**Aerial radio repeater: product brief**

**Who needs it**
- Survey and search teams fly a working aircraft beyond a ridge and lose its radio. They need an electric quadcopter that hovers between them and it, and relays control one way and video the other.

**Goals**
- Hover 55 minutes with the relay fitted.
- Carry up to 1.5 kg on the relay's mount when the relay is off.
- Relay comes off in the field with one hand tool.
- Directional reception from the working aircraft: any bearing, 30° above to 20° below the horizon.
- Pilot's camera view from the horizon to at least 80° down.
- Hold station without satellite reception.

**Limits**
- Ready to fly with relay: 4.4 kg at most.
- Goes into a case 550 x 550 x 350 mm inside, with packs and relay fitted.
- Outdoor use; a shower must not end the flight.
- Survives a 3 g landing on level feet with the relay.
- A short circuit in the relay or the video transmitter must not bring the aircraft down.

**Must work with**
- Ground station: sends control at 868 MHz, receives video at 1.2 to 1.3 GHz.
- Working aircraft: takes control at 915 MHz, sends video at 5.8 GHz.
- The repeater's own control link: 2.4 to 2.4835 GHz.
- Standard JR-bay control transmitter modules, 44 x 60 mm and 19 mm deep, with five pins at 2.54 mm.

**Volume and supply**
- 200 a year.
- We are a small aircraft builder with general machining, sheet work, several kinds of printing, electronics assembly and bonding. Outside suppliers mould, cast, forge, form and coat.

---

**What 55 minutes of hover demands**

The mass budget is 3.81 kg with the relay. My sum of the pieces with a metal frame is nearer 3.96 kg, still to be weighed, so I size on that. Each rotor then lifts 3.96 x 9.81 / 4 = 9.7 N.

A 13-inch propeller sweeps 0.0855 m². Its ideal hover power is 9.7^1.5 / √(2 x 1.225 x 0.0855) = 66 W, or 264 W for four. I budget 510 W from the packs, which assumes 52% overall efficiency. Two packs of 25.2 V and 10 Ah hold 504 Wh, and 55 minutes takes 468 Wh. At the same efficiency 12-inch propellers need about 552 W and empty the packs just before 55 minutes, so 13 inches it is.

Each motor is a 330 rpm/V outrunner driving its propeller directly. Hover takes about 0.17 N m (estimate) against 0.3 N m rated. Full thrust of 20 N scales that to 0.35 N m, above the rating but under the 0.6 N m peak, so it is for short bursts.

**Getting into the case**

The motors stand 399 mm apart across and 388 mm fore and aft, which leaves 69 and 58 mm between discs. Rigid propellers, even turned to 45°, would make the aircraft 399 + 330 x 0.707 = 632 mm wide. Hinged arms would cure that, but they put a joint in the stiffest load path. I fold the blades instead. Laid inward along the arms they leave the legs outermost, at 483 x 463 mm.

Each blade turns on a steel sleeve clamped between the hub's ears. A wave washer compressed 0.4 mm at 23 N/mm presses it with 9 N, so it stays where it is put without shimming.

**Relay above, packs below**

The relay could hang below with the packs on top. On its pedestal it stands about 170 mm tall, antennas included, so the plates would have to sit over 170 mm up instead of 115 mm, with the legs in the antennas' view. I put it on top. The packs, over half the mass, hang side by side under the centre, 25 mm off the ground.

A pedestal carries a dovetail. The relay's shoe slides on from the front, one M3 screw locks it, and one round connector carries power and signals. Other payloads use the same dovetail.

**A frame of tube and two plates**

Square tube sits flat between two plates and flat under a motor; round tube would need saddles at both ends. The arms are 20 x 20 x 1 mm aluminium 6063-T6, between 2.5 mm plates of 6061-T6. At 20 N the motor rises 20 x 185³ / (3 x 69,000 x 4,417) = 0.14 mm beyond the outer bolt. In a 3 g landing each foot takes 29 N, and the tube sees under 20 MPa at the bolt hole.

Carbon tube of this section would be about as stiff and save some 20 g an arm, but we are not equipped to cut it. I accept the mass.

Thin tube crushes under bolts. A tapped aluminium insert stands in the root and takes the arm bolts' preload, and aluminium sleeves do the same under the motor. The insert is 8 mm wide in an 18 mm bore, so the three motor wires pass beside it.

**Pointing the antennas without hitting a rotor**

A hovering aircraft can yaw freely, so a pan axis would only add a drive. One tilt axis is enough. It carries a helix and a double patch on a crossbar, feeding a two-input receiver. The helix is cut for 5.8 GHz (wavelength 51.7 mm): one turn is 2π x 8.6 = 54 mm round, and the pitch is 12.9 mm, a quarter wave.

The helix reaches 182 mm ahead of the axis, over a front rotor. At 25° down its tip is about 11.5 mm above the disc with the blades at rest, and nearer once they cone under load, so the stops matter. A pin in the helix side of the bar runs in a closed slot in the servo's cover and holds the helix up without power. A wrong pulse is worse: the servo stalls at 1 N m and would wind up the nylon crossbar. So the servo horn has its own stop, a screw tip at 12 mm radius in a slot of the servo holder, which takes 1 / 0.012 = 83 N ahead of the crossbar.

In normal use, even if the whole tilting group, under 150 g, sat at the helix's tip, it would need less than 0.27 N m against 0.33 N m rated.

The camera lies in a drum on its own tilt axis at the nose. It is nearly balanced: its mass, under 30 g, would need only 0.005 N m even at the drum's 16.5 mm rim, so a micro servo of 0.06 N m rated and 0.18 N m stall torque is ample.

**Six radios on one aircraft**

The 1.2 GHz video transmitter is the danger to our own control link. Channels at 1200 and 1240 MHz double to 2400 and 2480 MHz, inside the control band. I specify only 1258 and 1280 MHz, which double to 2516 and 2560 MHz, plus a low-pass filter on the transmitter and a band filter in the carrier's receiver.

The relay and the carrier's video transmitter each have their own 3 A fuse. The flight controller's supply branches off ahead of both.

**How 200 a year gets made**

Plates are routed from sheet and arms sawn and drilled in a jig; neither needs a mould or a die. Legs, tray, relay box and servo holder are printed in PETG; the legs and the holder are laid so that their main loads run along the layers. The pedestal, shoe, crossbar and camera parts are PA12 sintered from powder. The blades are the exception: 1,600 a year, which must match in shape and weight, justify moulds for glass-filled nylon. Motors, radios, servos, packs and connectors are bought. Whether our printers keep up with four aircraft a week is to be worked out from print times.

**Assembly, wiring and service**

The electronics go on the bottom plate first. The capacitor's can is bedded in silicone, so its two thin leads don't carry it. Each arm is then bolted from below into its insert, so it holds before the top plate exists. The eight bolts stand up as studs, the top plate drops over them, and flange nuts close the frame. The inner four bolts also carry the battery tray.

The relay's cable is tied to a rear arm and stays with the carrier. The packs come off with one strap.

**Check against the brief**

*Endurance, 55 minutes:* not met with the present cells. It uses 93% of the nominal energy, and the return starts at 3.3 V a cell, so there is little to spare. Under this load the cells usually reach 3.3 V with more than 7% left, which would end the hover early. The packs need cells of higher capacity in the same size. Each of the 28 must give 468 / 28 = 16.7 Wh at about 5 A before it falls to 3.3 V, and stand 13 A at full thrust. Which cell does that has to be worked out from discharge curves, and its mass checked, as heavier cells raise the 468 Wh. The hover time with them is then to be tested, as the 510 W rest on an assumed efficiency.

*Payload, 1.5 kg:* met for lift. Full thrust is 80 N against about 50 N of weight. With cells that just give 55 minutes with the relay, hover time falls to roughly 38, and the mount is sized for 2 g with this load, not 3 g.

*Mass, 4.4 kg:* met with the present cells, at 3.81 kg budgeted and about 3.96 kg by my sum. Each fuller cell may weigh 440 / 28 = 15.7 g more.

*Case, 550 x 550 x 350 mm:* met, at 483 x 463 x about 312 mm, if the antennas are stowed near level. Fully raised, the helix stands about 380 mm high.

*Antenna tilt, 30° up to 20° down:* met. The stops are at 35° up and 25° down, and the servo is set a degree inside them. Bearing comes from yaw. The helix's clearance over the loaded blades is to be tested.

*Camera, level to 80° down:* met, level to 90° down. The picture leaves at 3.3 GHz, though, which the ground station isn't said to receive. It needs a receiver for that band, still to be agreed with the buyer.

*Relay removal, one hand tool:* met, one screw with a 2.5 mm hex key and one hand-turned connector.

*Radio bands and JR module:* met by the choice of units and the bay, which is 44.6 x 60.6 mm and 19.4 mm deep, with five pins at 2.54 mm. Interference between the radios is to be tested.

*Short circuits:* separate fuses are provided; to be tested.

*Station keeping without satellites:* to be tested. It relies on a downward optical sensor, which needs visible texture and limited height. There is no satellite receiver as a backup, and the return at 3.3 V leans on the same sensor. Its working height has to be compared with the hover height the teams need, which we have yet to ask. Above it, or over ground without texture, the aircraft needs another position sensor.

*Showers:* to be tested. The relay drains through its floor, but the flight and speed controllers sit between open plates. All exposed boards, those on the tail and the relay included, therefore need a conformal coating, with the barometer left open and the sockets greased. The packs' sleeves, open at both ends, need closing. None of this is in the model yet.

*3 g landing:* to be tested. Arm stress is low: even tripled by the notch at the bolt hole it is under 60 MPa, against a yield of about 170 MPa. But the bonded printed legs need a drop test.

Three more weak spots. I estimate the frame's lowest vibration modes at roughly 80 to 130 Hz, among the rotor speeds (83 Hz at 5,000 rpm). Balanced rotors and the flight controller's rubber grommets are the defence, and the first aircraft needs a tap test. A mode found among the hover speeds must be moved, by a stiffer arm tube or lighter legs. Before any release the blade roots get a spin test behind a guard, at full throttle on freshly charged packs and then, on a stronger motor, at 1.41 times that speed, which doubles their pull. The packs have no cut-out, because one would drop the aircraft, so the pilot must heed the voltage warning. Should the pilot miss it, the flight controller must land the aircraft where it is, at a cell voltage below the return's 3.3 V. The design lacks that second threshold so far; it is to be added, and set by test, before any release.

The model that follows doesn't have the fuller cells yet. They must come before any release, as the 55 minutes depend on them.

design.py (build123d, millimetres) builds the pieces and their assembly, and ends with product, the parts list, where each made piece names the folder of its shop programs. Its other words: bodies: what moves as one, the first standing still; joins: how the copies of a body hold; joints: a tree, each at 0 in the pose drawn; holds_by: the pair that keeps a setting, or hand, or load; stops: copies that meet at the end of a range; cables: drawn only; order: each copy with the way it comes from, and how far; show: about six seconds of the product at work; yearly: how many are made in a year; spec: the ratings, loads, sizes and flows of such a product; drives: what moves each axis; tools: tool points with their payload; balances: it walks, flies, swims or balances. Part 1 of 3:

FILE: design.py
"""Aerial repeater quadcopter: an X frame of square tubes with 13-inch folding propellers, two 7S2P packs and a removable radio relay.
The nose points to -y; +x is the side of the double patch."""

import math

from build123d import *


# Arms and legs. Lengths along an arm count from its inner bolt.
TUBE, TUBE_WALL, TUBE_R = 20, 1, 1.5  # stock square tube
ARM_Z, ARM_ANGLE, ROOT_X, ROOT_Y = 128, 40, 35, 56
ARM_FROM, ARM_TO, BOLT_PITCH, MOTOR_AT, WIRE_AT, TIE_AT = -12, 240, 30, 215, 179, 21
WIRE_HOLE = 8
BOND = 0.1  # epoxy on each face of what fills the tube
PLUG_SQUARE = TUBE - 2 * TUBE_WALL - 2 * BOND
SPINE, SPINE_LEAD, SHANK_ROOM, CRUSH_D, CRUSH_LEAD = 8, 0.8, 8, 6, 0.3  # the insert at the arm's root and the sleeves under the motor
LEG_HEAD, FOOT_L, FOOT_W, SPIGOT_L = 22, 11, 8, 48
CLAMP_T, CLAMP_L, CLAMP_W, CLAMP_LOBE = 2, 45, 41, 11

# Holes
M2_HOLE, M3_HOLE, M4_HOLE, PRINTED_M3, PILOT, INSERT_D, INSERT_L = 2.2, 3.2, 4.2, 3.4, 1.85, 4, 4
STUD_HOLE = 4.5  # the top plate goes over eight standing bolts at once
SMA_D, SMA_HOLE, SMA_AF = 6.35, 6.6, 8  # SMA, 1/4-36

# Centre plates
PLATE_T, WAIST, SPINE_W, NOSE_Y, TAIL_Y, NOTCH_Y = 2.5, 23, 20, -100.5, 117, -86
LOBE_W, LOBE_END, LOBE_R, PLATE_R = 11, 41, 6, 3
VENT_D, SLOT_W = 9, 2.5
TOP_VENTS = [(0, y) for y in (-78, -65, 57, 70, 83, 96)] + [(x, y) for x in (-6, 6) for y in (-55, 45)]
TOP_SLOTS = [(s * x, y, length, 90) for s in (-1, 1) for x, y, length in ((19, 0, 50), (13.5, 85, 36))]
TOP_SLOTS += [(sx * x, sy * y, 6, sx * sy * (90 + ARM_ANGLE)) for sx in (-1, 1) for sy in (-1, 1) for x, y in ((19, 58), (28, 45))]
BOTTOM_VENTS = [(0, y) for y in (-75, -60, 0, 45, 110)]
NOSE_HOLES, TAIL_HOLES = [(-15, -96), (15, -96)], [(-14, 110), (14, 110)]
DECK, ROOF = ARM_Z - TUBE / 2, ARM_Z + TUBE / 2  # the inner faces of the two plates
UNDER, TOP = DECK - PLATE_T, ROOF + PLATE_T

# Motor 4008 and folding propeller
BELL_D, BASE_D, MOTOR_H, MOTOR_PCD, SHAFT_D = 44.5, 38, 25, 32, 4
STATOR_D, STACK, STACK_Z, TEETH, MAGNETS = 40, 8, 9.5, 18, 24
BEARING_D, BEARING_W, BEARING_Z = 9, 4, (2, 14)  # 684
HUB_H, HUB_W, EAR_R, PIVOT_R, HUB_PITCH, HUB_FLOOR, HUB_RECESS, HUB_LEAD = 10, 19, 4.5, 15, 12, 2, 6.4, 0.3
ROOT_R, ROOT_T, ROOT_LEAD, BLADE_FOLD = 4.75, 4.2, 0.4, 90
WASHER_D, WASHER_T, WAVE_T, WAVE_GAP = 9, 0.3, 0.15, 0.7  # a wave washer under the root presses it against a PTFE washer above with 9 N
FORK_Z, FORK_GAP, FORK_THROAT = 3, WAVE_GAP + ROOT_T + WASHER_T, 9.5
SLEEVE_D, SLEEVE_BORE, SLEEVE_L, SLEEVE_LEAD, ROOT_BORE = 4.2, 3.1, FORK_GAP - 0.02, 0.1, 4.3  # the blade turns on a sleeve
# Blade sections from the pivot outward: station, leading edge y and z, trailing edge y and z, thickness, edge thickness, camber
BLADE_NECK = [(6, ROOT_R, 0, -ROOT_R, 0, ROOT_T, ROOT_T, 0), (11, 4.8, 0.8, -7, -1.2, 3.8, 2.8, 0.1), (17, 5.8, 2.8, -13, -4.4, 3.1, 1.5, 0.6), (24, 7.5, 5.3, -18, -6.9, 2.8, 1, 1.2)]
BLADE_SPAN = [BLADE_NECK[-1], (52, 7, 3.7, -18, -5, 2.4, 0.9, 1.2), (82, 6, 2, -16, -4, 2, 0.9, 1), (112, 5, 0.6, -13, -3.4, 1.7, 0.9, 0.7), (142, 4, -0.6, -9.5, -3.2, 1.4, 0.9, 0.4)]
BLADE_TIP = [BLADE_SPAN[-1], (146, 3, -0.4, -9.2, -2.5, 1.3, 0.9, 0.3), (150, 0, 0.6, -9, -0.5, 1.1, 0.9, 0.2)]
HUB_TURNS = [7, 9, 107, 87]
BLADE_TURNS = [38, 38, -65, -48, -62, -64, 61, 62]
SENSES = [-1, 1, -1, 1]  # seen from above, +1 is counter-clockwise

# Electronics between the plates
STACK_PITCH, PCB_T, GROMMET_H, NUT_H = 30.5, 1.6, 5.6, 2.4
ESC_Z = DECK + NUT_H
FC_Z = ESC_Z + GROMMET_H
PHASE_PADS = (17, 11, 5)
VTX_Y, VTX_PITCH, RECEIVER_Y, FUSES, FUSE_L = 78, 20, -35, [(16.5, 39), (10.5, 39)], 14
BOARD_W, BOARD_L, BOARD_R, BOARD_EDGE, BOARD_Y, BOARD_POST = 32, 42, 2, 3, -68, 10

# Packs, tray and strap
PACK_W, PACK_L, PACK_H, PACK_R, KEEL, PACK_Y = 46, 152, 72, 11.5, 6, 4
CELL_D, CELL_H, CELL_PITCH, CELL_ROWS, STRIP_T = 21.1, 70, 21.4, 7, 0.2  # 21700 cells
TRAY_GAP, TRAY_H, TRAY_WALL = 3, 14.5, 1.8
TRAY_T, TRAY_WEB, TRAY_RIM, TRAY_LEAD, HEAD_POCKET, PAD_T = 5, 2, 3, 1, 9, 3  # the bolt heads lie sunk in the ceiling; the rim is thicker between them
POCKET_W, POCKET_L = 2 * PACK_W + 2.6, PACK_L + 3
TRAY_W = POCKET_W + 2 * TRAY_RIM
TRAY_Z = UNDER - TRAY_GAP
PACK_Z = TRAY_Z - TRAY_T - PAD_T - PACK_H
BUSH_D, BUSH_FLANGE = 5.8, 10
PAD_W, PAD_L, KEY_WAY, STRAP_W, STRAP_T, BUCKLE_Z = 88, 148, 6, 25, 1.2, 8

# Camera tilt. The bracket counts from the tilt axis.
CAMERA_Y, CAMERA_Z, CAMERA_X, CAMERA_DOWN, CAMERA_W = -125, 121, -1.5, 5, 19
DRUM_R, DRUM_X, THIN_CHEEK, THICK_CHEEK, CHEEK_BACK, LENS_D = 16.5, (-15.5, 11.3), (-20, -16), (11.8, 25.5), 24, 17
MICRO_L, MICRO_W, MICRO_AXIS, MICRO_EARS, MICRO_HOLES, MICRO_X = 22.8, 12.2, 6.1, 32.3, (-8.6, 19.2), 23.4  # 13 g micro servo
HORN_T, HORN_REACH, PIVOT_BUSH = 2, 11, 4
PLUG_WAY = (3.4, 8.6)  # lets a servo's 3-way plug through

# Tail
TAIL_FROM, TAIL_TO, TAIL_W, TAIL_EAR, TAIL_TIP, ROD_Y, COMPASS_Y = 104, 182, 22, 2, 4, 147, 172
SENSOR_Y, SENSOR_PITCH, SENSOR_SPAN = 159, 14, (-6, 8)  # its 42 degree view clears the packs
ROD_L, ROD_LEAN, CAP_D, CAP_H = 122, 10, 23, 18
WHIP_AT, WHIP_GRIP, WHIP_STEM, WHIP_L = (12.5, 124), 12, 12, 56  # the carrier receiver's antenna hangs behind the packs, clear of the frame
SOFT_D, SOFT_SEAT = 5, 4.6  # an antenna's soft sleeve and the bore that squeezes it

# Pedestal and dovetail
PED_W, PED_Y, PED_H, PED_FLANGE, PED_BORE, PED_BORE_Z, PED_RIB, PED_MID = 27, (-47, -12), 23.5, 2.5, 16, 12.5, 2.5, -33
PED_HOLES = [(x, y) for x in (-14.5, 14.5) for y in (-41, -7)]
DOVE_ROOT, DOVE_TOP, DOVE_H, DOVE_FRONT, DOVE_PLAY, LOCK_Z = 10, 15, 9.5, -42, 0.2, 5
SHOE_H, SHOE_FLARE, SHOE_SCREWS, SHOE_SEAT = 15, 3, (-36, -19), 3.5
SHOE_Z = TOP + PED_H

# Relay housing. Heights count from its underside.
RELAY_Z = SHOE_Z + SHOE_H
RELAY_W, RELAY_Y, RELAY_H, RELAY_WALL, CHIN_Y, CHIN_H, SEAM_Y = 49, (-80, 66), 29, 2, -48, 7, -12
RADIO_W, RADIO_L, RADIO_DEEP, RADIO_Y, RADIO_SMA = 44, 60, 19, -47.5, 6  # JR module bay
CATCH_Y, CATCH_Z, CATCH = (-8, 6), (-8, -4), 1  # the module's side catches
JR_AT, JR_PITCH, JR_PINS, JR_PIN, JR_OUT, JR_TAIL = (17.5, -27), 2.54, 5, 0.64, 6, 3  # JR bay header: pulse, spare, supply, ground, CRSF
BAY_FLOOR, JR_WAY = RELAY_H - RADIO_DEEP - 0.4, (9, 14.5)
LOCK_BLOCK, LOCK_YS, LOCK_H = 30.5, (-70.5, -56), 17  # two inserts for an accessory
LID_T, LID_FROM, LID_HOLES = 2, -15.5, [(x, y) for y in (-8, 60) for x in (-19.5, 19.5)]
SWITCH_Y, SWITCH_Z, SWITCH_CUT, SWITCH_DEEP, SWITCH_TABS, TAB_L = 17, 12, (13.5, 8.5), 10.5, (0, -5), 6  # 15 x 10.5 rocker switch
GX_X, GX_Z, GX_D = -3, 15, 16  # GX16 panel socket
RELAY_BOARD, RELAY_BOSS = (-6, 21), 7  # no part of the board stands within 3 mm of the switch's sleeved tabs
REGULATOR_Y, REGULATOR_Z, REGULATOR_L, REGULATOR_T = 18, 21.5, 22, 5
FLOOR_VENTS = [(x, 21) for x in (-15, -9, -3, 3, 15)] + [(x, 53) for x in (-13, 9)]  # air in and rain out
LINK_X, LINK_Y, LINK_Z, LINK_SIZE, LINK_PITCH, LINK_RAIL = 32, 50, 20.5, 35, 29, 29
FILTER_X, FILTER_Y, FILTER_H = (11.5, 16), (3.5, 11), 2  # the link transmitter's low-pass filter, in a can on the back of its board
FAN_W, FAN_T, FAN_Y, FAN_Z, FAN_BORE = 20, 6, 45.4, 18.8, 18  # blows through the wall onto the link transmitter's fins
DIPOLE_X, DIPOLE_Y, DIPOLE_SCREWS = -38, 43, [(51, 5), (51, 16)]
VRX_Y, VRX_H, VRX_JACKS, VRX_SCREWS, RX_AT = 8.5, 30, (-7.5, 7.5), (-9, 9), (-17, 41)
LID_HOLE_AT, LID_HOLE_D, LID_COLLAR, SERVO_WAY = (2, 48), 9, 2.5, (-4, -6.5)
LID_Z = RELAY_Z + RELAY_H
MAST_Z = LID_Z + LID_T
MOXON_W, MOXON_L, MOXON_STEM = 110, 42, 80

# Antenna tilt. The crossbar counts from the tilt axis.
TILT_Y, TILT_Z, TILT_UP = -8, 254, 7
STOP_UP, STOP_DOWN = 35, 25  # the helix stays 12 mm above the front rotor's disc
STOP_R, STOP_PIN_L, STOP_DEEP, STOP_PLAY, STOP_T, STOP_RIM, LEVER_W = 15, 8, 5, 0.2, 2.6, 4, 8  # a pin in the helix bar runs in a closed slot of the cover
MAST_X, MAST_T, MAST_TOP, MAST_NECK, MAST_FOOT, COVER_X, COVER_FROM, COVER_SCREW = (-13, 15.5), 15.6, 9.5, -34, 4, (-16.6, -15), -32, -28
MAST_SEAM = -27.5
SERVO_L, SERVO_W, SERVO_X, SERVO_AXIS, SPLINE_D, SPLINE_END = 30, 12, (-12.2, 13), 6.5, 5, 20  # 12 mm mini servo
BAR_T, BAR_Z, BAR_X, SLOT_Z, SLOT_X, BOSS_D, BAR_JOINT = 7, (-4, 28.5), (-45, 48), (3.5, 21), (-38, 41), 11, 15.5
KEY, KEY_L, KEY_PITCH, KEY_PLAY = 4, 60, 48, 0.3
WEDGE_Z, WEDGE_W, WEDGE_H, WEDGE_ANGLE = 8, 4, 1.5, 25  # the screw draws this tapered key of the backplate into the bar
POST_BACK, MOUNT_Y, RAIL_Z = 12, 6, (SLOT_Z[1] + BAR_Z[1]) / 2
HUB_X, DRIVE_D, DRIVE_END, DRIVE_SEAT = 16.3, 7, 22, 24  # the servo's horn
CRANK_R, CRANK_W, CRANK_T, CRANK_SEAT, CRANK_WALL = 12, 6, 2.5, 22.3, 1.5  # its arm, which is screwed to the patch bar
CRANK_SCREW, CRANK_PLAY, CRANK_RIM = 3, 0.6, 5.5  # that screw's tip runs in a closed slot of the holder, whose ends take the servo's stall torque
IDLER_D, IDLER_SEAT, IDLER_DEEP, IDLER_X = 3, 2.95, 6.2, COVER_X[0] - 0.6  # a dowel pressed into the bar, and captive against the servo
AERIAL_Z, HELIX_X, HELIX_Y, PATCH_X, PATCH_Y, PATCH_LUG = 14, -80, 15, 63, -27.5, 3
BACK_D, BACK_T, DOME_R, DOME_SKIRT, DOME_H, MOUTH_D, DOME_EAR, DOME_PCD, DOME_SEAT = 67, 5, 27.3, 9, 33, 23.5, 4.3, 63, 5.8
REFLECTOR_D, REFLECTOR_T, FORMER_FOOT, FOOT_CONE = 50, 0.5, 2, 1.2
FORMER_L, FIN_T, FIN_R, TOOTH_R, TOOTH_ROUND = 196, 2.6, 8.6, 11.3, 5.5
COIL_R, COIL_PITCH, COIL_TURNS, COIL_WIRE, COIL_FROM, COIL_START, COIL_HOLE = 8.6, 12.9, 15, 1, 4, -135, 2
FEED_D, FEED_PITCH, FEED_FLANGE, FEED_LAP = 4.2, 14, 2, 11  # SMA flange jack
PATCH_W, PATCH_H, PATCH_PITCH = 42, 83, 41

BASE = (Align.CENTER, Align.CENTER, Align.MIN)
CUT = Mode.SUBTRACT
X, Y, Z = Vector(1, 0, 0), Vector(0, 1, 0), Vector(0, 0, 1)
LEAD_IN, LEAD_WAY = Vector(THICK_CHEEK[1], -5, 6), Vector(-1, 2, 0).normalized()  # the camera servo's lead through its cheek


def span(size, middle=0):
    return middle - size / 2, middle + size / 2


def square(pitch_x, pitch_y, x=0, y=0):
    """The four holes of a rectangular pattern."""
    return [(a, b) for a in span(pitch_x, x) for b in span(pitch_y, y)]


def facing(at, way):
    """A place whose z axis points that way."""
    return Plane(origin=at, z_dir=way).location


def block(xs, ys, zs, mode=Mode.ADD):
    """Feature: a block between two values on each axis."""
    with Locations((min(xs), min(ys), min(zs))):
        Box(*(abs(b - a) for a, b in (xs, ys, zs)), align=Align.MIN, mode=mode)


def boss(at, way, d, length, mode=Mode.ADD):
    """Feature: a round boss."""
    with Locations(facing(at, way)):
        Cylinder(d / 2, length, align=BASE, mode=mode)


def bore(at, way, d, depth):
    """Feature: a flat-bottomed hole."""
    boss(at, way, d, depth, CUT)


def outline(plane, points, radius=0):
    """Sketch: a closed polygon with rounded corners."""
    area = sum(a[0] * b[1] - a[1] * b[0] for a, b in zip(points, points[1:] + points[:1]))
    with BuildSketch(plane) as sketch:
        Polygon(*(points if area > 0 else points[::-1]), align=None)
        if radius:
            fillet(sketch.vertices(), radius)
    return sketch.sketch


def panel(plane, us, vs, radius):
    """Sketch: a rounded rectangle between two values on each axis of the plane."""
    return outline(plane, [(us[0], vs[0]), (us[1], vs[0]), (us[1], vs[1]), (us[0], vs[1])], radius)


def hexagon(plane, flats):
    with BuildSketch(plane) as sketch:
        RegularPolygon(flats / 2, 6, major_radius=False)
    return sketch.sketch


def turned(points):
    """A body of revolution about z from its (radius, height) profile."""
    with BuildPart() as body:
        revolve(outline(Plane.XZ, points), Axis.Z)
    return body.part


def sleeve(inner, outer, z0, z1):
    return turned([(inner / 2, z0), (outer / 2, z0), (outer / 2, z1), (inner / 2, z1)])


def on_arm(along, across):
    """Plan position on the rear arm of the +x side."""
    c, s = math.cos(math.radians(ARM_ANGLE)), math.sin(math.radians(ARM_ANGLE))
    return ROOT_X + along * c - across * s, ROOT_Y + along * s + across * c


def around(d, count, start=0):
    return [(d / 2 * math.cos(math.radians(start + 360 * k / count)), d / 2 * math.sin(math.radians(start + 360 * k / count))) for k in range(count)]


SIDES = [(-1, -1), (1, -1), (1, 1), (-1, 1)]
ARM_HOLES = [(sx * x, sy * y) for sx, sy in SIDES for x, y in (on_arm(0, 0), on_arm(BOLT_PITCH, 0))]
TRAY_HOLES = ARM_HOLES[::2]
MOTOR_HOLES = around(MOTOR_PCD, 4)
STACK_HOLES = square(STACK_PITCH, STACK_PITCH)
VTX_HOLES = square(VTX_PITCH, VTX_PITCH)
BOARD_HOLES = square(BOARD_W - 2 * BOARD_EDGE, BOARD_L - 2 * BOARD_EDGE)
LINK_HOLES = square(LINK_PITCH, LINK_PITCH)
DOME_HOLES = around(DOME_PCD, 4, 45)
CASE_SCREWS = square(MICRO_L - 3, MICRO_W - 3, MICRO_L / 2 - MICRO_AXIS)
PATCH_LEGS = [(0, 0), *square(5.1, 5.1)]  # SMA board jack
FEED = around(2 * COIL_R, 1, COIL_START + FEED_LAP)[0]
BOTTOM_M2 = [(x, y + VTX_Y) for x, y in VTX_HOLES] + [(x, y + BOARD_Y) for x, y in BOARD_HOLES]
SENSOR_HOLES = [(x, SENSOR_Y) for x in span(SENSOR_PITCH)]


# ---------------------------------------------------------------- frame

def make_arm():
    with BuildPart() as arm:
        with BuildSketch(Plane.YZ.offset(ARM_FROM)):
            RectangleRounded(TUBE, TUBE, TUBE_R)
            RectangleRounded(TUBE - 2 * TUBE_WALL, TUBE - 2 * TUBE_WALL, TUBE_R - TUBE_WALL, mode=CUT)
        extrude(amount=ARM_TO - ARM_FROM)
        with Locations((0, 0), (BOLT_PITCH, 0)):
            Hole(M4_HOLE / 2)
        with Locations(*[(x, 0) for x in span(MOTOR_PCD, MOTOR_AT)]):
            Hole(M3_HOLE / 2)
        bore((WIRE_AT, 0, 0), Z, WIRE_HOLE, TUBE)
    return arm.part


def make_arm_insert():
    """Bonded in the tube, flush with its end. The arm bolts screw through it and it bears their preload; the phases run beside it"""
    with BuildPart() as insert:
        block((ARM_FROM, BOLT_PITCH - ARM_FROM), span(SPINE), span(PLUG_SQUARE))
        chamfer(insert.edges().group_by(Axis.Z)[-1].filter_by(Axis.Y), SPINE_LEAD)
        for x in (0, BOLT_PITCH):
            bore((x, 0, PLUG_SQUARE / 2), -Z, 4, PLUG_SQUARE)  # M4
            bore((x, 0, -PLUG_SQUARE / 2), Z, M4_HOLE, SHANK_ROOM)  # leads the bolt in and clears its plain shank
    return insert.part


def make_leg():
    """About the motor's axis. The spigot is bonded in the tube under the motor and carries the sleeves for two of its screws."""
    inner = ARM_TO - MOTOR_AT
    head, foot = (inner, inner + LEG_HEAD), (inner + LEG_HEAD - FOOT_L, inner + LEG_HEAD)
    with BuildPart() as leg:
        loft([panel(Plane.XY.offset(-ARM_Z), foot, span(FOOT_W), 1), panel(Plane.XY.offset(-TUBE / 2), head, span(TUBE), 1)])
        extrude(panel(Plane.XY.offset(-TUBE / 2), head, span(TUBE), 1), TUBE)
        chamfer(leg.edges().group_by(Axis.Z)[-1], 0.6)
        extrude(panel(Plane.YZ.offset(inner), span(PLUG_SQUARE), span(PLUG_SQUARE), 1.2), -SPIGOT_L)
        chamfer(leg.edges().group_by(Axis.X)[0], 0.8)
        with Locations(*[(x, 0) for x in span(MOTOR_PCD)]):
            Hole(CRUSH_D / 2 + BOND)
    return leg.part


def make_crush_sleeve():
    """Takes a motor screw's preload from wall to wall of the tube"""
    with BuildPart() as tube:
        Cylinder(CRUSH_D / 2, PLUG_SQUARE, align=BASE)
        chamfer(tube.edges().filter_by(GeomType.CIRCLE), CRUSH_LEAD)
        Hole(PRINTED_M3 / 2)
    return tube.part


def make_clamp_plate():
    """Two screws clamp the motor through the tube and its crush sleeves; the two beside the tube only steady it, at 0.1 N m."""
    quarter = [(CLAMP_L / 2, 6), (12, 10.5), (CLAMP_LOBE / 2, 15), (CLAMP_LOBE / 2, CLAMP_W / 2)]
    half = quarter + [(-x, y) for x, y in quarter[::-1]]
    with BuildPart() as plate:
        extrude(outline(Plane.XY, half + [(-x, -y) for x, y in half], PLATE_R), CLAMP_T)
        with Locations(*MOTOR_HOLES):
            Hole(M3_HOLE / 2)
        Hole(VENT_D / 2)
    return plate.part


def plate_outline(notch):
    """Sketch: the X-shaped centre plate, with or without the notch in its nose."""
    tips = [on_arm(LOBE_END, LOBE_W), on_arm(LOBE_END, -LOBE_W)]
    rear = [(SPINE_W, 72), on_arm(0, LOBE_W), *tips, on_arm(-6, -LOBE_W), (WAIST, 15)]
    half = [(SPINE_W, TAIL_Y), *rear, *[(x, -y) for x, y in rear[::-1]], (SPINE_W, NOSE_Y)]
    half += [(SPINE_W / 2, NOSE_Y), (SPINE_W / 2, NOTCH_Y)] if notch else []
    with BuildSketch() as sketch:
        Polygon(*(half[::-1] + [(-x, y) for x, y in half]), align=None)
        corners = sketch.vertices()
        fillet([v for v in corners if abs(v.X) <= 2 * WAIST], PLATE_R)
        fillet([v for v in sketch.vertices() if abs(v.X) > 2 * WAIST], LOBE_R)
    return sketch.sketch


def make_top_plate():
    with BuildPart() as plate:
        extrude(plate_outline(notch=True), PLATE_T)
        for d, places in ((STUD_HOLE, ARM_HOLES), (M3_HOLE, NOSE_HOLES + TAIL_HOLES + PED_HOLES), (VENT_D, TOP_VENTS)):
            with Locations(*places):
                Hole(d / 2)
        with BuildSketch():
            for x, y, length, angle in TOP_SLOTS:
                with Locations((x, y)):
                    SlotOverall(length, SLOT_W, rotation=angle)
        extrude(amount=PLATE_T, mode=CUT)
    return plate.part


def make_bottom_plate():
    with BuildPart() as plate:
        extrude(plate_outline(notch=False), PLATE_T)
        for d, places in ((M4_HOLE, ARM_HOLES), (M3_HOLE, NOSE_HOLES + TAIL_HOLES + STACK_HOLES), (M2_HOLE, BOTTOM_M2), (VENT_D, BOTTOM_VENTS)):
            with Locations(*places):
                Hole(d / 2)
    return plate.part


def make_wire_grommet():
    r = WIRE_HOLE / 2
    return turned([(r - 0.7, 0.8), (r + 1, 0.8), (r + 1, 0), (r, 0), (r, -TUBE_WALL), (r + 0.6, -TUBE_WALL), (r, -2), (r - 0.7, -2)])


def make_cable_tie():
    """Drawn round the arm, both plates and the relay cable."""
    h = TUBE / 2 + PLATE_T
    loop = [(LOBE_W, h), (-LOBE_W, h), (-LOBE_W - 5, 0), (-LOBE_W - 5, -6), (-LOBE_W, -h), (LOBE_W, -h)]
    with BuildPart() as tie:
        with BuildSketch(Plane.YZ):
            Polygon(*loop, align=None)
            offset(amount=1)
            Polygon(*loop, align=None, mode=CUT)
        extrude(amount=1.8, both=True)
        block(span(5.5), (-LOBE_W - 4.5, -LOBE_W - 0.2), (h - 1.5, h + 3.5))
        block(span(3.6), (-LOBE_W - 1, 2), (h + 2, h + 3))
    return tie.part


def make_tail_bracket():
    """Counts down from its top face. The fork lets the video lead out; the ears are clamped on the standoffs."""
    with BuildPart() as tail:
        side = [(TAIL_FROM, 0), (TAIL_FROM, -TUBE), (ROD_Y - 18, -TUBE), (TAIL_TO, -TAIL_TIP), (TAIL_TO, 0)]
        extrude(outline(Plane.YZ, side), TAIL_W / 2, both=True)
        extrude(panel(Plane.XY, span(2 * SPINE_W - 2), (TAIL_FROM, TAIL_Y - 1), 4), -TAIL_EAR)
        boss((*WHIP_AT, 0), -Z, 10, TUBE)
        block(span(TAIL_W - 8), (TAIL_FROM, ROD_Y - 12), (-TUBE, 0), CUT)
        bore((*WHIP_AT, -TUBE), Z, SOFT_SEAT, TUBE - TAIL_EAR)
        block((0, WHIP_AT[0]), span(3, WHIP_AT[1]), (WHIP_GRIP - TUBE, -TAIL_EAR), CUT)
        with Locations(*TAIL_HOLES):
            Hole(PRINTED_M3 / 2)
        bore((0, ROD_Y, 0), -Z, SMA_HOLE, TUBE)
        extrude(hexagon(Plane((0, ROD_Y, -TAIL_TIP)), SMA_AF + 0.4), -TUBE, mode=CUT)
        block(span(TAIL_W), (SENSOR_Y + SENSOR_SPAN[0] - 0.3, SENSOR_Y + SENSOR_SPAN[1] + 0.3), (-TUBE, -TAIL_TIP), CUT)
        with Locations(*SENSOR_HOLES):
            Hole(M2_HOLE / 2 + 0.1)
    return tail.part


# ---------------------------------------------------------------- motor and propeller

def make_motor_base():
    r, seat = BELL_D / 2, BEARING_D / 2
    low, high = BEARING_Z
    with BuildPart() as base:
        add(turned([(5.5, 0), (BASE_D / 2, 0), (BASE_D / 2, 4), (18.4, 4.3), (r, 7.4), (r, 8.6), (r - 1, 8.6), (r - 1, 7.8), (16.8, 4.2), (8, 4.2), (8, STACK_Z), (6.5, STACK_Z),
                    (6.5, high + BEARING_W), (seat, high + BEARING_W), (seat, high), (3.8, high), (3.8, low + BEARING_W), (seat, low + BEARING_W), (seat, low), (5.5, low)]))
        with Locations(*[(x, y, 4.8) for x, y in MOTOR_HOLES]):
            Hole(1.5, 4.8)
        with Locations(*around(25, 4, 45)):
            Hole(3.2)
        with Locations((0, 0, 4.3)), PolarLocations(20, 10):
            Box(7, 7.4, 2.4, align=BASE, mode=CUT)
    return base.part


def make_motor_stator():
    with BuildPart() as stator:
        with BuildSketch(Plane.XY.offset(STACK_Z)):
            Circle(STATOR_D / 2)
            Circle(STATOR_D / 2 - 1.2, mode=CUT)
            with PolarLocations(STATOR_D / 2, TEETH, 180 / TEETH):
                Rectangle(4, 1.6, mode=CUT)
            with PolarLocations(14.5, TEETH):
                Rectangle(9.6, 2)
            Circle(10.5)
            Circle(6.5, mode=CUT)
        extrude(amount=STACK)
    return stator.part


def make_motor_winding():
    with BuildPart() as winding:
        with BuildSketch(Plane.XY.offset(STACK_Z - 1.8)):
            with PolarLocations(0, TEETH):
                Polygon((11, -1.7), (18.4, -2.9), (18.4, 2.9), (11, 1.7), align=None)
        extrude(amount=STACK + 3.6)
        with Locations((0, 0, STACK_Z)), PolarLocations(14.5, TEETH):
            Box(9.6, 2, STACK, align=BASE, mode=CUT)
        add(sleeve(23, 27, STACK_Z - 2.6, STACK_Z - 1.4))
    return winding.part


def make_motor_bearing_outer():
    return sleeve(5.8, BEARING_D, 0, BEARING_W)


def make_motor_bearing_inner():
    return sleeve(SHAFT_D, 5.6, 0, BEARING_W)


def make_motor_shaft():
    r = SHAFT_D / 2
    return turned([(0, 0.6), (r, 0.6), (r, 1.4), (1.6, 1.4), (1.6, 2), (r, 2), (r, MOTOR_H), (r - 0.02, MOTOR_H), (r - 0.02, MOTOR_H + 2.6), (r - 0.4, MOTOR_H + 3), (0, MOTOR_H + 3)])


def make_motor_circlip():
    with BuildPart() as clip:
        add(sleeve(3.2, 5.6, 1.4, 2))
        block((0, 4), span(2.4), (1, 3), CUT)
    return clip.part


def make_motor_rotor():
    """The steel band of the bell."""
    return sleeve(BELL_D - 1.8, BELL_D, 9, 18)


def make_motor_magnets():
    with BuildPart() as magnets:
        with BuildSketch(Plane.XY.offset(STACK_Z)):
            Circle(BELL_D / 2 - 0.9)
            Circle(STATOR_D / 2 + 0.25, mode=CUT)
            with PolarLocations(STATOR_D / 2, MAGNETS):
                Rectangle(2.2, 1, mode=CUT)
        extrude(amount=STACK)
    return magnets.part


def make_motor_cap():
    r = BELL_D / 2
    with BuildPart() as cap:
        add(turned([(2, 18), (2.8, 18), (2.8, 19), (8.5, 20), (8.5, 22.6), (17.8, 21.8), (21, 19.2), (21, 18), (r, 18), (r, 19.6), (18.5, 23), (10.5, 24.2), (9.5, MOTOR_H), (2, MOTOR_H)]))
        with Locations((0, 0, 20.1)), PolarLocations(20.2, 8, 22.5):
            Box(6, 12, 2.3, align=BASE, mode=CUT)
        with Locations(*[(0, y) for y in span(HUB_PITCH)]):
            Hole(1.5)
    return cap.part


def hub_outline():
    """Sketch: a lozenge with an ear at each end."""
    with BuildSketch() as sketch:
        rise = math.asin((HUB_W / 2 - EAR_R) / PIVOT_R)
        nx, ny = math.sin(rise), math.cos(rise)
        with BuildLine():
            for s in (1, -1):
                Line((s * HUB_W / 2 * nx, -s * HUB_W / 2 * ny), (s * (PIVOT_R + EAR_R * nx), -s * EAR_R * ny))
                ThreePointArc((s * (PIVOT_R + EAR_R * nx), -s * EAR_R * ny), (s * (PIVOT_R + EAR_R), 0), (s * (PIVOT_R + EAR_R * nx), s * EAR_R * ny))
                Line((s * (PIVOT_R + EAR_R * nx), s * EAR_R * ny), (s * HUB_W / 2 * nx, s * HUB_W / 2 * ny))
                ThreePointArc((s * HUB_W / 2 * nx, s * HUB_W / 2 * ny), (0, s * HUB_W / 2), (-s * HUB_W / 2 * nx, s * HUB_W / 2 * ny))
        make_face()
    return sketch.sketch


def make_propeller_hub():
    with BuildPart() as hub:
        extrude(hub_outline(), HUB_H)
        for s in (-1, 1):
            block((s * FORK_THROAT, s * 2 * PIVOT_R), span(HUB_W), (FORK_Z, FORK_Z + FORK_GAP), CUT)
            bore((s * PIVOT_R, 0, 0), Z, 3, FORK_Z)  # M3
            bore((s * PIVOT_R, 0, HUB_H), -Z, M3_HOLE, HUB_H / 2)
            bore((0, s * HUB_PITCH / 2, HUB_FLOOR), Z, HUB_RECESS, HUB_H)
            block(span(HUB_RECESS), (s * HUB_PITCH / 2, s * HUB_W), (HUB_FLOOR, HUB_H), CUT)
            bore((0, s * HUB_PITCH / 2, 0), Z, M3_HOLE, HUB_FLOOR)
        Hole(SHAFT_D / 2)  # on the motor's 4 mm pilot
        Cone(SHAFT_D / 2 + HUB_LEAD, SHAFT_D / 2, HUB_LEAD, align=BASE, mode=CUT)
    return hub.part


def make_pivot_sleeve():
    """The pivot screw clamps it between the hub's ears, so that both carry the blade's pull and the screw is not bent"""
    with BuildPart() as tube:
        Cylinder(SLEEVE_D / 2, SLEEVE_L, align=BASE)
        chamfer(tube.edges().filter_by(GeomType.CIRCLE), SLEEVE_LEAD)
        Hole(SLEEVE_BORE / 2)
    return tube.part


def make_wave_washer():
    """One wave, as it sits: pressed down by 0.4 from its free height"""
    with BuildPart() as washer:
        with BuildSketch(Plane.XZ):
            with BuildLine():
                left, right = span(WASHER_D + 0.02)
                ThreePointArc((left, 0), (0, WAVE_GAP - WAVE_T), (right, 0))
                ThreePointArc((left, WAVE_T), (0, WAVE_GAP), (right, WAVE_T))
                for x in (left, right):
                    Line((x, 0), (x, WAVE_T))
            make_face()
        extrude(amount=WASHER_D, both=True)
        add(sleeve(ROOT_BORE + 0.1, WASHER_D, -1, 2), mode=Mode.INTERSECT)
    return washer.part


def aerofoil(row, side, hand):
    """Points from the leading to the trailing edge on the upper face (1), the camber line (0) or the lower face (-1)."""
    x, y0, z0, y1, z1, thick, edge, camber = row
    shape = [(0, 0), (0.12, 0.7), (0.33, 1), (0.66, 0.7), (1, 0)]
    return [(x, hand * (y0 + (y1 - y0) * t), z0 + (z1 - z0) * t + 4 * camber * t * (1 - t) + side * (edge + (thick - edge) * full) / 2) for t, full in shape]


def blade_section(row, hand):
    upper, lower = aerofoil(row, 1, hand), aerofoil(row, -1, hand)
    with BuildLine() as rim:
        Spline(*upper)
        Line(upper[-1], lower[-1])
        Spline(*lower[::-1])
        Line(lower[0], upper[0])
    return Face(rim.wire())


def make_blade_ccw():
    """About its pivot, at the middle of the root."""
    lofts = [[blade_section(row, 1) for row in rows] for rows in (BLADE_NECK, BLADE_SPAN, BLADE_TIP)]
    with BuildPart() as blade:
        with BuildSketch():
            Circle(ROOT_R)
            Rectangle(BLADE_NECK[0][0], 2 * ROOT_R, align=(Align.MIN, Align.CENTER))
        extrude(amount=ROOT_T / 2, both=True)
        chamfer(blade.edges().filter_by(GeomType.CIRCLE), ROOT_LEAD)
        Hole(ROOT_BORE / 2)
        for sections in lofts:
            loft(sections)
    return blade.part


def make_blade_cw():
    ccw = make_blade_ccw()
    with BuildPart() as blade:
        add(ccw)
        mirror(about=Plane.XZ, mode=Mode.REPLACE)
    return blade.part


# ---------------------------------------------------------------- packs

def make_battery_tray():
    """Counts down from its top face."""
    rim = [(POCKET_W / 2, ROOT_Y + 12), (TRAY_W / 2, ROOT_Y), (TRAY_W / 2, -ROOT_Y), (POCKET_W / 2, -ROOT_Y - 12)]
    with BuildPart() as tray:
        extrude(panel(Plane.XY, span(POCKET_W + 2 * TRAY_WALL), span(POCKET_L + 2 * TRAY_WALL, PACK_Y), 2), -TRAY_H)
        extrude(outline(Plane.XY, rim + [(-x, y) for x, y in rim[::-1]]), -TRAY_H)
        extrude(panel(Plane.XY.offset(-TRAY_T), span(POCKET_W), span(POCKET_L, PACK_Y), 1), -TRAY_H, mode=CUT)
        chamfer(tray.faces().sort_by(Axis.Z)[0].inner_wires()[0].edges(), TRAY_LEAD)
        for x, y in TRAY_HOLES:
            bore((x, y, 0), -Z, BUSH_D + 2 * BOND, TRAY_WEB)
            bore((x, y, -TRAY_WEB), -Z, HEAD_POCKET, TRAY_T - TRAY_WEB)
        for y in span(2 * ROOT_Y + 8, PACK_Y):  # lightening windows
            extrude(panel(Plane.XY, span(44), span(18, y), 5), -TRAY_T, mode=CUT)
    return tray.part


def make_tray_bush():
    """Stands the tray off the plate; its neck takes the arm bolt's preload through the plastic"""
    with BuildPart() as bush:
        boss((0, 0, 0), Z, BUSH_FLANGE, TRAY_GAP)
        boss((0, 0, TRAY_GAP), Z, BUSH_D, TRAY_WEB)
        Hole(M4_HOLE / 2)
    return bush.part


def make_battery_pad():
    """Foam over the whole top of the packs, with a way for the key to each bolt"""
    with BuildPart() as pad:
        extrude(panel(Plane.XY, span(PAD_W), span(PAD_L, PACK_Y), 5), PAD_T)
        with Locations(*TRAY_HOLES):
            Hole(KEY_WAY / 2)
    return pad.part


def make_pack_wrap():
    """Shrink sleeve over the cells; the keel holds the pack's leads."""
    w = PACK_W / 2
    half = [(w, PACK_H), (w, 3), (w - 3, 0), (9, -2), (2.5, -KEEL)]
    with BuildPart() as wrap:
        extrude(outline(Plane.XZ, half + [(-x, z) for x, z in half[::-1]], 2.5), PACK_L / 2, both=True)
        extrude(panel(Plane.XY.offset(-KEEL), span(PACK_W + 0.2), span(PACK_L - 0.2), PACK_R), PACK_H + KEEL, mode=Mode.INTERSECT)
        with BuildPart(mode=CUT):  # the sleeve's oval mouths at both ends
            with BuildSketch(Plane.XZ):
                with Locations((0, 34)):
                    RectangleRounded(28, 55, 13.5)
            extrude(amount=PACK_L, both=True)
            extrude(panel(Plane.XY, span(PACK_W + 0.2), span(PACK_L - 1.4), PACK_R), PACK_H, mode=CUT)
        room = panel(Plane.XY.offset((PACK_H - CELL_H) / 2 - STRIP_T), span(CELL_PITCH + CELL_D), span((CELL_ROWS - 1) * CELL_PITCH + CELL_D), CELL_D / 2)
        extrude(room, CELL_H + 2 * STRIP_T, mode=CUT)
        block(span(10), (PACK_L / 2 - 4, PACK_L / 2), (24, 52), CUT)  # the leads leave at the rear
    return wrap.part


def make_cell():
    r = CELL_D / 2
    return turned([(0, 0), (r, 0), (r, CELL_H - 0.6), (5, CELL_H - 0.6), (5, CELL_H), (0, CELL_H)])


def nickel_strip(rows):
    """Spot-welded across that many rows of two cells"""
    with BuildPart() as strip:
        extrude(panel(Plane.XY, span(CELL_PITCH + 10), span((rows - 1) * CELL_PITCH + 10), 2), STRIP_T)
    return strip.part


def make_battery_strap():
    """Drawn tight round tray and packs, with its end laid back on the +x side and a sewn tab on the other. Counts from the packs' underside."""
    top = TRAY_Z - PACK_Z
    half = [(TRAY_W / 2, top), (TRAY_W / 2, top - TRAY_H), (PACK_W, 3), (PACK_W - 3, 0), (PACK_W / 2 + 2.5, -KEEL)]
    loop = half[::-1] + [(-x, z) for x, z in half]
    with BuildPart() as strap:
        with BuildSketch(Plane.XZ):
            Polygon(*loop, align=None)
            offset(amount=STRAP_T)
            Polygon((PACK_W, BUCKLE_Z + 5), (PACK_W + 4.5, BUCKLE_Z + 5), (TRAY_W / 2 + 2.4, top - 6), (PACK_W, top - 6), align=None)
            Polygon((-PACK_W, 4), (-PACK_W, BUCKLE_Z + 7), (-PACK_W - 3.5, BUCKLE_Z + 12), (-PACK_W - 4.5, BUCKLE_Z + 10), (-PACK_W - 3.5, BUCKLE_Z - 2), align=None)
            Polygon(*loop, align=None, mode=CUT)
        extrude(amount=STRAP_W / 2, both=True)
    return strap.part

def make_strap_buckle():
    with BuildPart() as buckle:
        with BuildSketch(Plane.YZ):
            RectangleRounded(STRAP_W + 5, 9.6, 2.5)
            RectangleRounded(STRAP_W + 1, 5.6, 1, mode=CUT)
        extrude(amount=2)
    return buckle.part


def xt60_outline(z, less):
    w, h = 7.8 - less, 4.1 - less
    return outline(Plane.XY.offset(z), [(-w, -h), (w - 2.5, -h), (w, 2.5 - h), (w, h - 2.5), (w - 2.5, h), (-w, h)])


def make_xt60_socket():
    with BuildPart() as socket:
        extrude(xt60_outline(0, 0), -16)
        extrude(xt60_outline(0, 1), -8, mode=CUT)
    return socket.part


def make_xt60_plug():
    with BuildPart() as plug:
        extrude(xt60_outline(0, 0), 8)
        extrude(xt60_outline(0, 1), -8)
    return plug.part


def make_xt60_boot():
    with BuildPart() as boot:
        loft([panel(Plane.XY, span(15.6), span(8.2), 2), panel(Plane.XY.offset(11), span(13), span(6.5), 2)])
    return boot.part


def make_balance_plug():
    with BuildPart() as plug:
        block(span(20), span(4), (0, 7.5))
        for x in span(14):
            block(span(1, x), (2, 2.8), (1.5, 7.5))
    return plug.part


# ---------------------------------------------------------------- carrier electronics

def make_stack_grommet():
    low, high = span(PCB_T, GROMMET_H / 2)
    return turned([(1.5, 0), (3, 0), (3, low), (2, low), (2, high), (3, high), (3, GROMMET_H), (1.5, GROMMET_H)])


def make_speed_controller():
    """Four bridges of six transistors, phase pads along the sides and battery tabs at the rear; 30.5 mm pattern."""
    low, high = span(PCB_T, GROMMET_H / 2)
    with BuildPart() as board:
        extrude(panel(Plane.XY.offset(low), span(44), span(42), 3), PCB_T)
        with Locations(*STACK_HOLES):
            Hole(2)
        for x in span(12):
            block(span(8, x), (20, 28), (low, high))
        with Locations((0, 0, low - 1)), GridLocations(6.4, 7, 6, 2):
            Box(5.4, 6, PCB_T + 2, align=BASE)
        with Locations((0, 0, high)), Locations(*[(x, s * y) for x in span(41) for y in PHASE_PADS for s in (-1, 1)]):
            Box(3, 3.4, 0.5, align=BASE)
        block(span(11), (-21, -17), (high, high + 3))
    return board.part


def make_flight_controller():
    low, high = span(PCB_T, GROMMET_H / 2)
    with BuildPart() as board:
        extrude(panel(Plane.XY.offset(low), span(39), span(40), 3), PCB_T)
        with Locations(*STACK_HOLES):
            Hole(2)
        block(span(10), span(10, 3), (high, high + 1.5))  # processor
        block(span(3), span(3, -7), (high, high + 1))  # gyroscope
        block(span(3, 8), span(3, 3), (high, high + 1))  # barometer
        block((-19.5, -12.5), span(9, 3), (high, high + 3))  # USB
        for y in (-18, 18):
            block(span(18), span(4, y), (high, high + 3))  # sockets
    return board.part


def make_capacitor():
    """Lies along y behind the battery tabs, with its leads on them."""
    with BuildPart() as can:
        boss((0, 5, 0), Y, 12.5, 25)
        for x in span(6):
            boss((x, -1, 0.15), Y, 0.8, 7)
    return can.part


def make_branch_fuse():
    with BuildPart() as fuse:
        extrude(panel(Plane.XZ, span(4), (0, 4), 1), FUSE_L / 2, both=True)
    return fuse.part


def make_video_transmitter():
    with BuildPart() as unit:
        extrude(panel(Plane.XY, span(34), span(36), 2), 12)
        with Locations((0, 0, 8)), GridLocations(4, 0, 8, 1):
            Box(2, 36, 4, align=BASE, mode=CUT)
        with Locations(*[(x, y, 5) for x, y in VTX_HOLES]):
            Hole(1, 5)
    return unit.part


def make_optical_sensor():
    """Looks down from under the tail; counts from its mounting face."""
    with BuildPart() as unit:
        extrude(panel(Plane.XY, span(20), SENSOR_SPAN, 2), -6)
        for x, d in ((-4, 8), (5, 5)):
            boss((x, 2, -6), -Z, d, 3)
        for x in span(SENSOR_PITCH):
            bore((x, 0, 0), -Z, 2, 5)
    return unit.part


def make_carrier_receiver():
    with BuildPart() as unit:
        block(span(18), span(11), (0, 2))
        block((-7, 1), span(8), (2, 3.2))
        boss((6, 0, 2), Z, 2, 1.3)  # U.FL jack
    return unit.part


def make_receiver_antenna():
    """Sleeve dipole, hanging from the top of its soft grip."""
    grip, foot = SOFT_D / 2, -WHIP_GRIP - WHIP_STEM
    return turned([(0, 0), (grip, 0), (grip, -WHIP_GRIP - 2), (1.2, -WHIP_GRIP - 5), (1.2, foot), (2.2, foot - 1), (2.2, foot - WHIP_L / 2), (1.2, foot - WHIP_L / 2 - 2), (1.2, foot - WHIP_L), (0, foot - WHIP_L)])


def make_compass():
    with BuildPart() as unit:
        extrude(panel(Plane.XY, span(20), span(18), 1), 1.6)
        extrude(panel(Plane.XY.offset(1.6), span(17), span(15), 1), 2.4)
    return unit.part


def make_power_board():
    """Step-down converter, 5 V from the packs: one in the carrier and one in the relay"""
    with BuildPart() as board:
        extrude(panel(Plane.XY, span(BOARD_W), span(BOARD_L), BOARD_R), PCB_T)
        with Locations(*BOARD_HOLES):
            Hole(1.25)
    return board.part


# ---------------------------------------------------------------- camera

def make_camera_bracket():
    nose = NOSE_HOLES[0][1] - CAMERA_Y
    low, high = DECK - CAMERA_Z, ROOF - CAMERA_Z
    with BuildPart() as bracket:
        with BuildSketch(Plane.YZ.offset(THIN_CHEEK[0])):
            Circle(DRUM_R)
            Rectangle(CHEEK_BACK, 2 * DRUM_R, align=(Align.MIN, Align.CENTER))
        extrude(amount=THICK_CHEEK[1] - THIN_CHEEK[0])
        chamfer([e for side in (0, -1) for e in bracket.faces().sort_by(Axis.X)[side].edges()], 0.6)
        gap = (THIN_CHEEK[1], THICK_CHEEK[0])
        bore((gap[0], 0, 0), X, 2 * DRUM_R + 1, gap[1] - gap[0])
        block(gap, (-DRUM_R, 10), span(2 * DRUM_R), CUT)
        block(gap, (0, CHEEK_BACK - 3), (-DRUM_R, 9), CUT)
        block(span(2 * SPINE_W - 1.4), (CHEEK_BACK - 1, nose + 5), (low, DRUM_R - 0.6))
        block(span(2 * SPINE_W - 1.4), (CHEEK_BACK, nose + 5), (low, high))
        for x, _ in NOSE_HOLES:
            bore((x, nose, high), -Z, INSERT_D, 6.2)
            bore((x, nose, low), Z, INSERT_D, 6.2)
        bore((CAMERA_X, 0, 3), Y, 8, nose + 5)  # camera lead
        extrude(panel(Plane(LEAD_IN - LEAD_WAY * 4, Z, LEAD_WAY), span(PLUG_WAY[1]), span(PLUG_WAY[0]), 0.8), 60, mode=CUT)  # the plug goes through before the servo goes in
        bore((THIN_CHEEK[0], 0, 0), X, PIVOT_BUSH + 0.3, 5)
        middle = MICRO_L / 2 - MICRO_AXIS
        extrude(panel(Plane.YZ.offset(MICRO_X - 2.5), span(MICRO_EARS + 0.6, middle), span(MICRO_W + 0.6), 1), 6, mode=CUT)
        block((MICRO_X - 7.1, MICRO_X), span(MICRO_L + 0.6, middle), span(MICRO_W + 0.6), CUT)
        extrude(panel(Plane.YZ.offset(gap[1]), (-6.2, 10), span(12.4), 5), 5, mode=CUT)
        for y in MICRO_HOLES:
            bore((MICRO_X, y, 0), -X, 1.6, 9)
    return bracket.part


def horn_outline(x, play):
    with BuildSketch(Plane.YZ.offset(x)) as sketch:
        Circle(3.6 + play)
        with Locations((0, HORN_REACH / 2)):
            SlotCenterToCenter(HORN_REACH, 4 + 2 * play, rotation=90)
    return sketch.sketch


def make_camera_drum():
    with BuildPart() as drum:
        boss((DRUM_X[0], 0, 0), X, 2 * DRUM_R, DRUM_X[1] - DRUM_X[0])
        chamfer(drum.edges().filter_by(GeomType.CIRCLE), 0.5)
        with BuildSketch(Plane.YZ.offset(CAMERA_X - CAMERA_W / 2)):
            Circle(DRUM_R + 1)
            Circle(DRUM_R - 0.4, mode=CUT)
        extrude(amount=0.6, mode=CUT)
        block(span(CAMERA_W + 0.4, CAMERA_X + 0.2), (-8, DRUM_R), span(CAMERA_W + 0.4), CUT)  # 19 mm micro camera
        block(span(5, CAMERA_X), (-3, DRUM_R), (-DRUM_R, 0), CUT)  # the lead's way when the camera looks down
        bore((CAMERA_X, 0, 0), -Y, LENS_D + 0.4, DRUM_R)
        bore((DRUM_X[0], 0, 0), X, M2_HOLE + 0.1, 6)
        extrude(horn_outline(DRUM_X[1], 0.1), 0.3 - HORN_T, mode=CUT)
        for angle in (48, 60):
            with Locations(Rot(-angle, 0, 0) * Pos(CAMERA_X + 1, -DRUM_R, 0)), GridLocations(4, 0, 4, 1):
                Box(2, 2, 1.6, mode=CUT)
    return drum.part


def make_camera():
    with BuildPart() as camera:
        extrude(panel(Plane.XZ.offset(8), span(CAMERA_W), span(CAMERA_W), 1.5), -14)
        boss((0, -8, 0), -Y, LENS_D, 10)
        chamfer(camera.edges().group_by(Axis.Y)[0], 0.8)
        bore((0, -18, 0), Y, 12, 1.5)
        for s in (-1, 1):
            bore((s * CAMERA_W / 2, 0, 0), -s * X, 2, 4.5)
    return camera.part


def make_camera_lens():
    with BuildPart() as lens:
        with BuildSketch(Plane.XZ):
            with BuildLine():
                Polyline((0, 1.8), (0, 0), (4.5, 0), (4.5, 0.6))
                ThreePointArc((4.5, 0.6), (2.3, 1.5), (0, 1.8))
            make_face()
        revolve(axis=Axis.Z)
    return lens.part


def make_micro_servo_case():
    """The output points to +z; the ears' underside is z = 0."""
    middle = MICRO_L / 2 - MICRO_AXIS
    with BuildPart() as case:
        extrude(panel(Plane.XY.offset(-15.9), span(MICRO_L, middle), span(MICRO_W), 0.8), 22.7)
        extrude(panel(Plane.XY, span(MICRO_EARS, middle), span(MICRO_W), 1), 2.5)
        for x, d in ((0, 11.6), (6.6, 5.6)):
            boss((x, 0, 6.8), Z, d, 4)
        with Locations(*[(x, 0) for x in MICRO_HOLES]):
            Hole(1)
        bore((0, 0, 10.8), -Z, 5, 2)
        for x, y in CASE_SCREWS:
            bore((x, y, -15.9), Z, 1.8, 0.6)
    return case.part


def make_case_screw():
    """The head of one of the screws that shut the servo's case."""
    with BuildPart() as head:
        Cylinder(0.9, 0.6, align=BASE)
        for a, b in ((1.2, 0.25), (0.25, 1.2)):
            block(span(a), span(b), (0, 0.3), CUT)
    return head.part


def splined_output(d, low, high, teeth):
    with BuildPart() as output:
        boss((0, 0, low), Z, d, high - low)
        with Locations((0, 0, high - 2.5)), PolarLocations(d / 2, teeth):
            Box(0.4, 0.3, 2.5, align=BASE, mode=CUT)
        bore((0, 0, high), -Z, 2, high - low - 0.5)
    return output.part


def make_micro_servo_horn():
    with BuildPart() as horn:
        extrude(horn_outline(0, 0), HORN_T)
        bore((0, 0, 0), X, 4.8, HORN_T)
    return horn.part


# ---------------------------------------------------------------- pedestal and relay housing

def dovetail(y, z, play):
    """Sketch: the dovetail's section at y, with its root at z."""
    root, top = DOVE_ROOT / 2 + play, DOVE_TOP / 2 + play
    return outline(Plane.XZ.offset(-y), [(-root, z), (root, z), (top, z + DOVE_H + play), (-top, z + DOVE_H + play)])


def make_pedestal():
    front, rear = PED_Y
    low, high = PED_FLANGE + 0.5, PED_H - PED_RIB
    a, b = PED_MID + PED_RIB / 2, rear - PED_RIB
    with BuildPart() as pedestal:
        extrude(panel(Plane.XY, span(PED_W + 9), (front - 1, PED_HOLES[1][1] + 4), 2), PED_FLANGE)
        block(span(PED_W), PED_Y, (0, PED_H))
        windows = [[(front + PED_RIB, low), (a - PED_RIB - 4, low), (a - PED_RIB - 4, high - 9), (a - PED_RIB - 1, high), (front + PED_RIB, high)],
                   [(a, low), (b - 2, low), (a, high - 2)], [(b, low + 2), (b, high), (a + 2, high)]]
        for window in windows:
            extrude(outline(Plane.YZ, window), PED_W / 2, both=True, mode=CUT)
        bore((0, front, PED_BORE_Z), Y, PED_BORE, rear - front)
        extrude(dovetail(DOVE_FRONT, PED_H, 0), rear - DOVE_FRONT, dir=Y)
        chamfer([e for e in pedestal.edges().filter_by_position(Axis.Y, DOVE_FRONT - 0.1, DOVE_FRONT + 0.1) if e.center().Z > PED_H + 1], 0.6)
        bore((0, DOVE_FRONT, PED_H + LOCK_Z), Y, INSERT_D, 7)
        for x, y in PED_HOLES:
            bore((x, y, 0), Z, PRINTED_M3, PED_FLANGE)
            bore((x, y, PED_FLANGE), Z, 6.4, PED_H)
    return pedestal.part


def make_relay_shoe():
    """Slides onto the pedestal from the front, until the lock screw draws its front wall against the dovetail."""
    front, rear = PED_Y
    half = [(PED_W / 2, 0), (PED_W / 2, SHOE_H - SHOE_FLARE - 1), (PED_W / 2 + SHOE_FLARE, SHOE_H - 1), (PED_W / 2 + SHOE_FLARE, SHOE_H)]
    with BuildPart() as shoe:
        extrude(outline(Plane.XZ.offset(-front), half + [(-x, z) for x, z in half[::-1]]), rear - front, dir=Y)
        extrude(dovetail(DOVE_FRONT, 0, DOVE_PLAY), rear - DOVE_FRONT, dir=Y, mode=CUT)
        for s in (-1, 1):
            for way in (-1, 1):
                near, far = PED_MID + way * 1, PED_MID + way * 11
                for pocket in ([(near, 1.5), (far - way * 2, 1.5), (near, 8.5)], [(far, 2.5), (far, 10), (near + way * 1.5, 10)]):
                    extrude(outline(Plane.YZ.offset(s * PED_W / 2), pocket), -s * 3, mode=CUT)
        bore((0, front, LOCK_Z), Y, PRINTED_M3, DOVE_FRONT - front)
        bore((0, front, LOCK_Z), Y, 7.4, (DOVE_FRONT - front) / 2)
        for y in SHOE_SCREWS:
            bore((0, y, 0), Z, PRINTED_M3, SHOE_H)
            bore((0, y, DOVE_H), Z, 6.4, SHOE_H - SHOE_SEAT - DOVE_H)
    return shoe.part


def make_relay_housing():
    """An open bay for the control transmitter in front, and a lidded room for the power board behind."""
    front, rear = RELAY_Y
    side, inner = RELAY_W / 2, RELAY_W / 2 - RELAY_WALL
    with BuildPart() as housing:
        block(span(RELAY_W), RELAY_Y, (0, RELAY_H))
        chamfer(housing.edges().filter_by(Axis.Z).group_by(Axis.Y)[0], 1.6)
        fillet(housing.edges().filter_by(Axis.Z).group_by(Axis.Y)[-1], 1)
        block(span(RELAY_W), (front, CHIN_Y), (0, CHIN_H), CUT)
        block(span(RADIO_W + 0.6), span(RADIO_L + 0.6, RADIO_Y), (BAY_FLOOR, RELAY_H), CUT)
        block(span(2 * inner), (SEAM_Y, rear - RELAY_WALL), (RELAY_WALL, RELAY_H), CUT)
        # The header's seat, the trench under its tails and the tunnel for its wires
        block(span(JR_PITCH + 2 * BOND, JR_AT[0]), span(JR_PINS * JR_PITCH + 2 * BOND, JR_AT[1]), (BAY_FLOOR - JR_PITCH, BAY_FLOOR), CUT)
        block((JR_WAY[0], JR_AT[0] + JR_PITCH / 2 + BOND), span(JR_PINS * JR_PITCH - 1.2, JR_AT[1]), (RELAY_WALL, BAY_FLOOR), CUT)
        block(JR_WAY, (JR_AT[1], SEAM_Y), (RELAY_WALL, CHIN_H), CUT)
        for x, y in FLOOR_VENTS:
            extrude(panel(Plane.XY, span(3, x), span(14, y), 1), RELAY_WALL, mode=CUT)
        for s in (-1, 1):
            block((s * side, s * (side + 0.6)), span(2, SEAM_Y), (0, RELAY_H))
            block((0, s * (RADIO_W / 2 + CATCH + 0.2)), [RADIO_Y + y for y in CATCH_Y], (RELAY_H + CATCH_Z[0] - 0.5, RELAY_H + CATCH_Z[1] + 0.25), CUT)
        # The fan drops into a slot and the lid shuts it in
        block((inner - FAN_T - 1.8, inner), span(FAN_W + 4.4, FAN_Y), (0, RELAY_H))
        block((inner - FAN_T - 0.2, inner), span(FAN_W + 0.4, FAN_Y), (FAN_Z - FAN_W / 2, RELAY_H), CUT)
        block((0, inner), span(FAN_BORE - 1, FAN_Y), (FAN_Z - FAN_BORE / 2, RELAY_H), CUT)
        bore((inner, FAN_Y, FAN_Z), X, FAN_BORE, RELAY_WALL)
        for x, y in LID_HOLES:
            block((x - math.copysign(4, x), math.copysign(side - 1, x)), span(8.4, y), (0, RELAY_H))
            bore((x, y, RELAY_H), -Z, INSERT_D, 7.5)
        for y in SHOE_SCREWS:
            bore((0, y, 0), Z, INSERT_D, RELAY_H - RADIO_DEEP)
        for x, y in BOARD_HOLES:
            boss((x + RELAY_BOARD[0], y + RELAY_BOARD[1], 0), Z, 5.4, RELAY_BOSS)
            bore((x + RELAY_BOARD[0], y + RELAY_BOARD[1], RELAY_BOSS), -Z, PILOT, 5.6)
        extrude(panel(Plane.YZ.offset(side), (LOCK_YS[0] - 5, LOCK_YS[1] + 5), span(8, LOCK_H), 3.9), LOCK_BLOCK - side)
        for y in LOCK_YS:
            bore((LOCK_BLOCK, y, LOCK_H), -X, INSERT_D, 6)
        block((inner, side), span(SWITCH_CUT[0] + 0.2, SWITCH_Y), span(SWITCH_CUT[1] + 0.2, SWITCH_Z), CUT)
        for y in (-6, 0, 6):
            block((inner, side), span(3.5, SWITCH_Y + y), (21, 26), CUT)
        bore((GX_X, rear, GX_Z), -Y, GX_D + 0.3, RELAY_WALL)
        for y in span(LINK_PITCH, LINK_Y):  # two rails, with an open flue for the heat sink between them
            block((side, LINK_RAIL), (y - 2.8, min(y + 2.8, rear - 1)), (0, LINK_Z + LINK_SIZE / 2))
        for y, z in LINK_HOLES:
            boss((side, LINK_Y + y, LINK_Z + z), X, 5.4, LINK_X - side)
            bore((LINK_X, LINK_Y + y, LINK_Z + z), -X, PILOT, 5.8)
        block((-side + 1, -inner + 4), (DIPOLE_SCREWS[0][0] - 3, LID_HOLES[2][1]), (0, DIPOLE_SCREWS[1][1] + 4))
        for y, z in DIPOLE_SCREWS:
            bore((-side, y, z), X, PILOT, 6)
    return housing.part
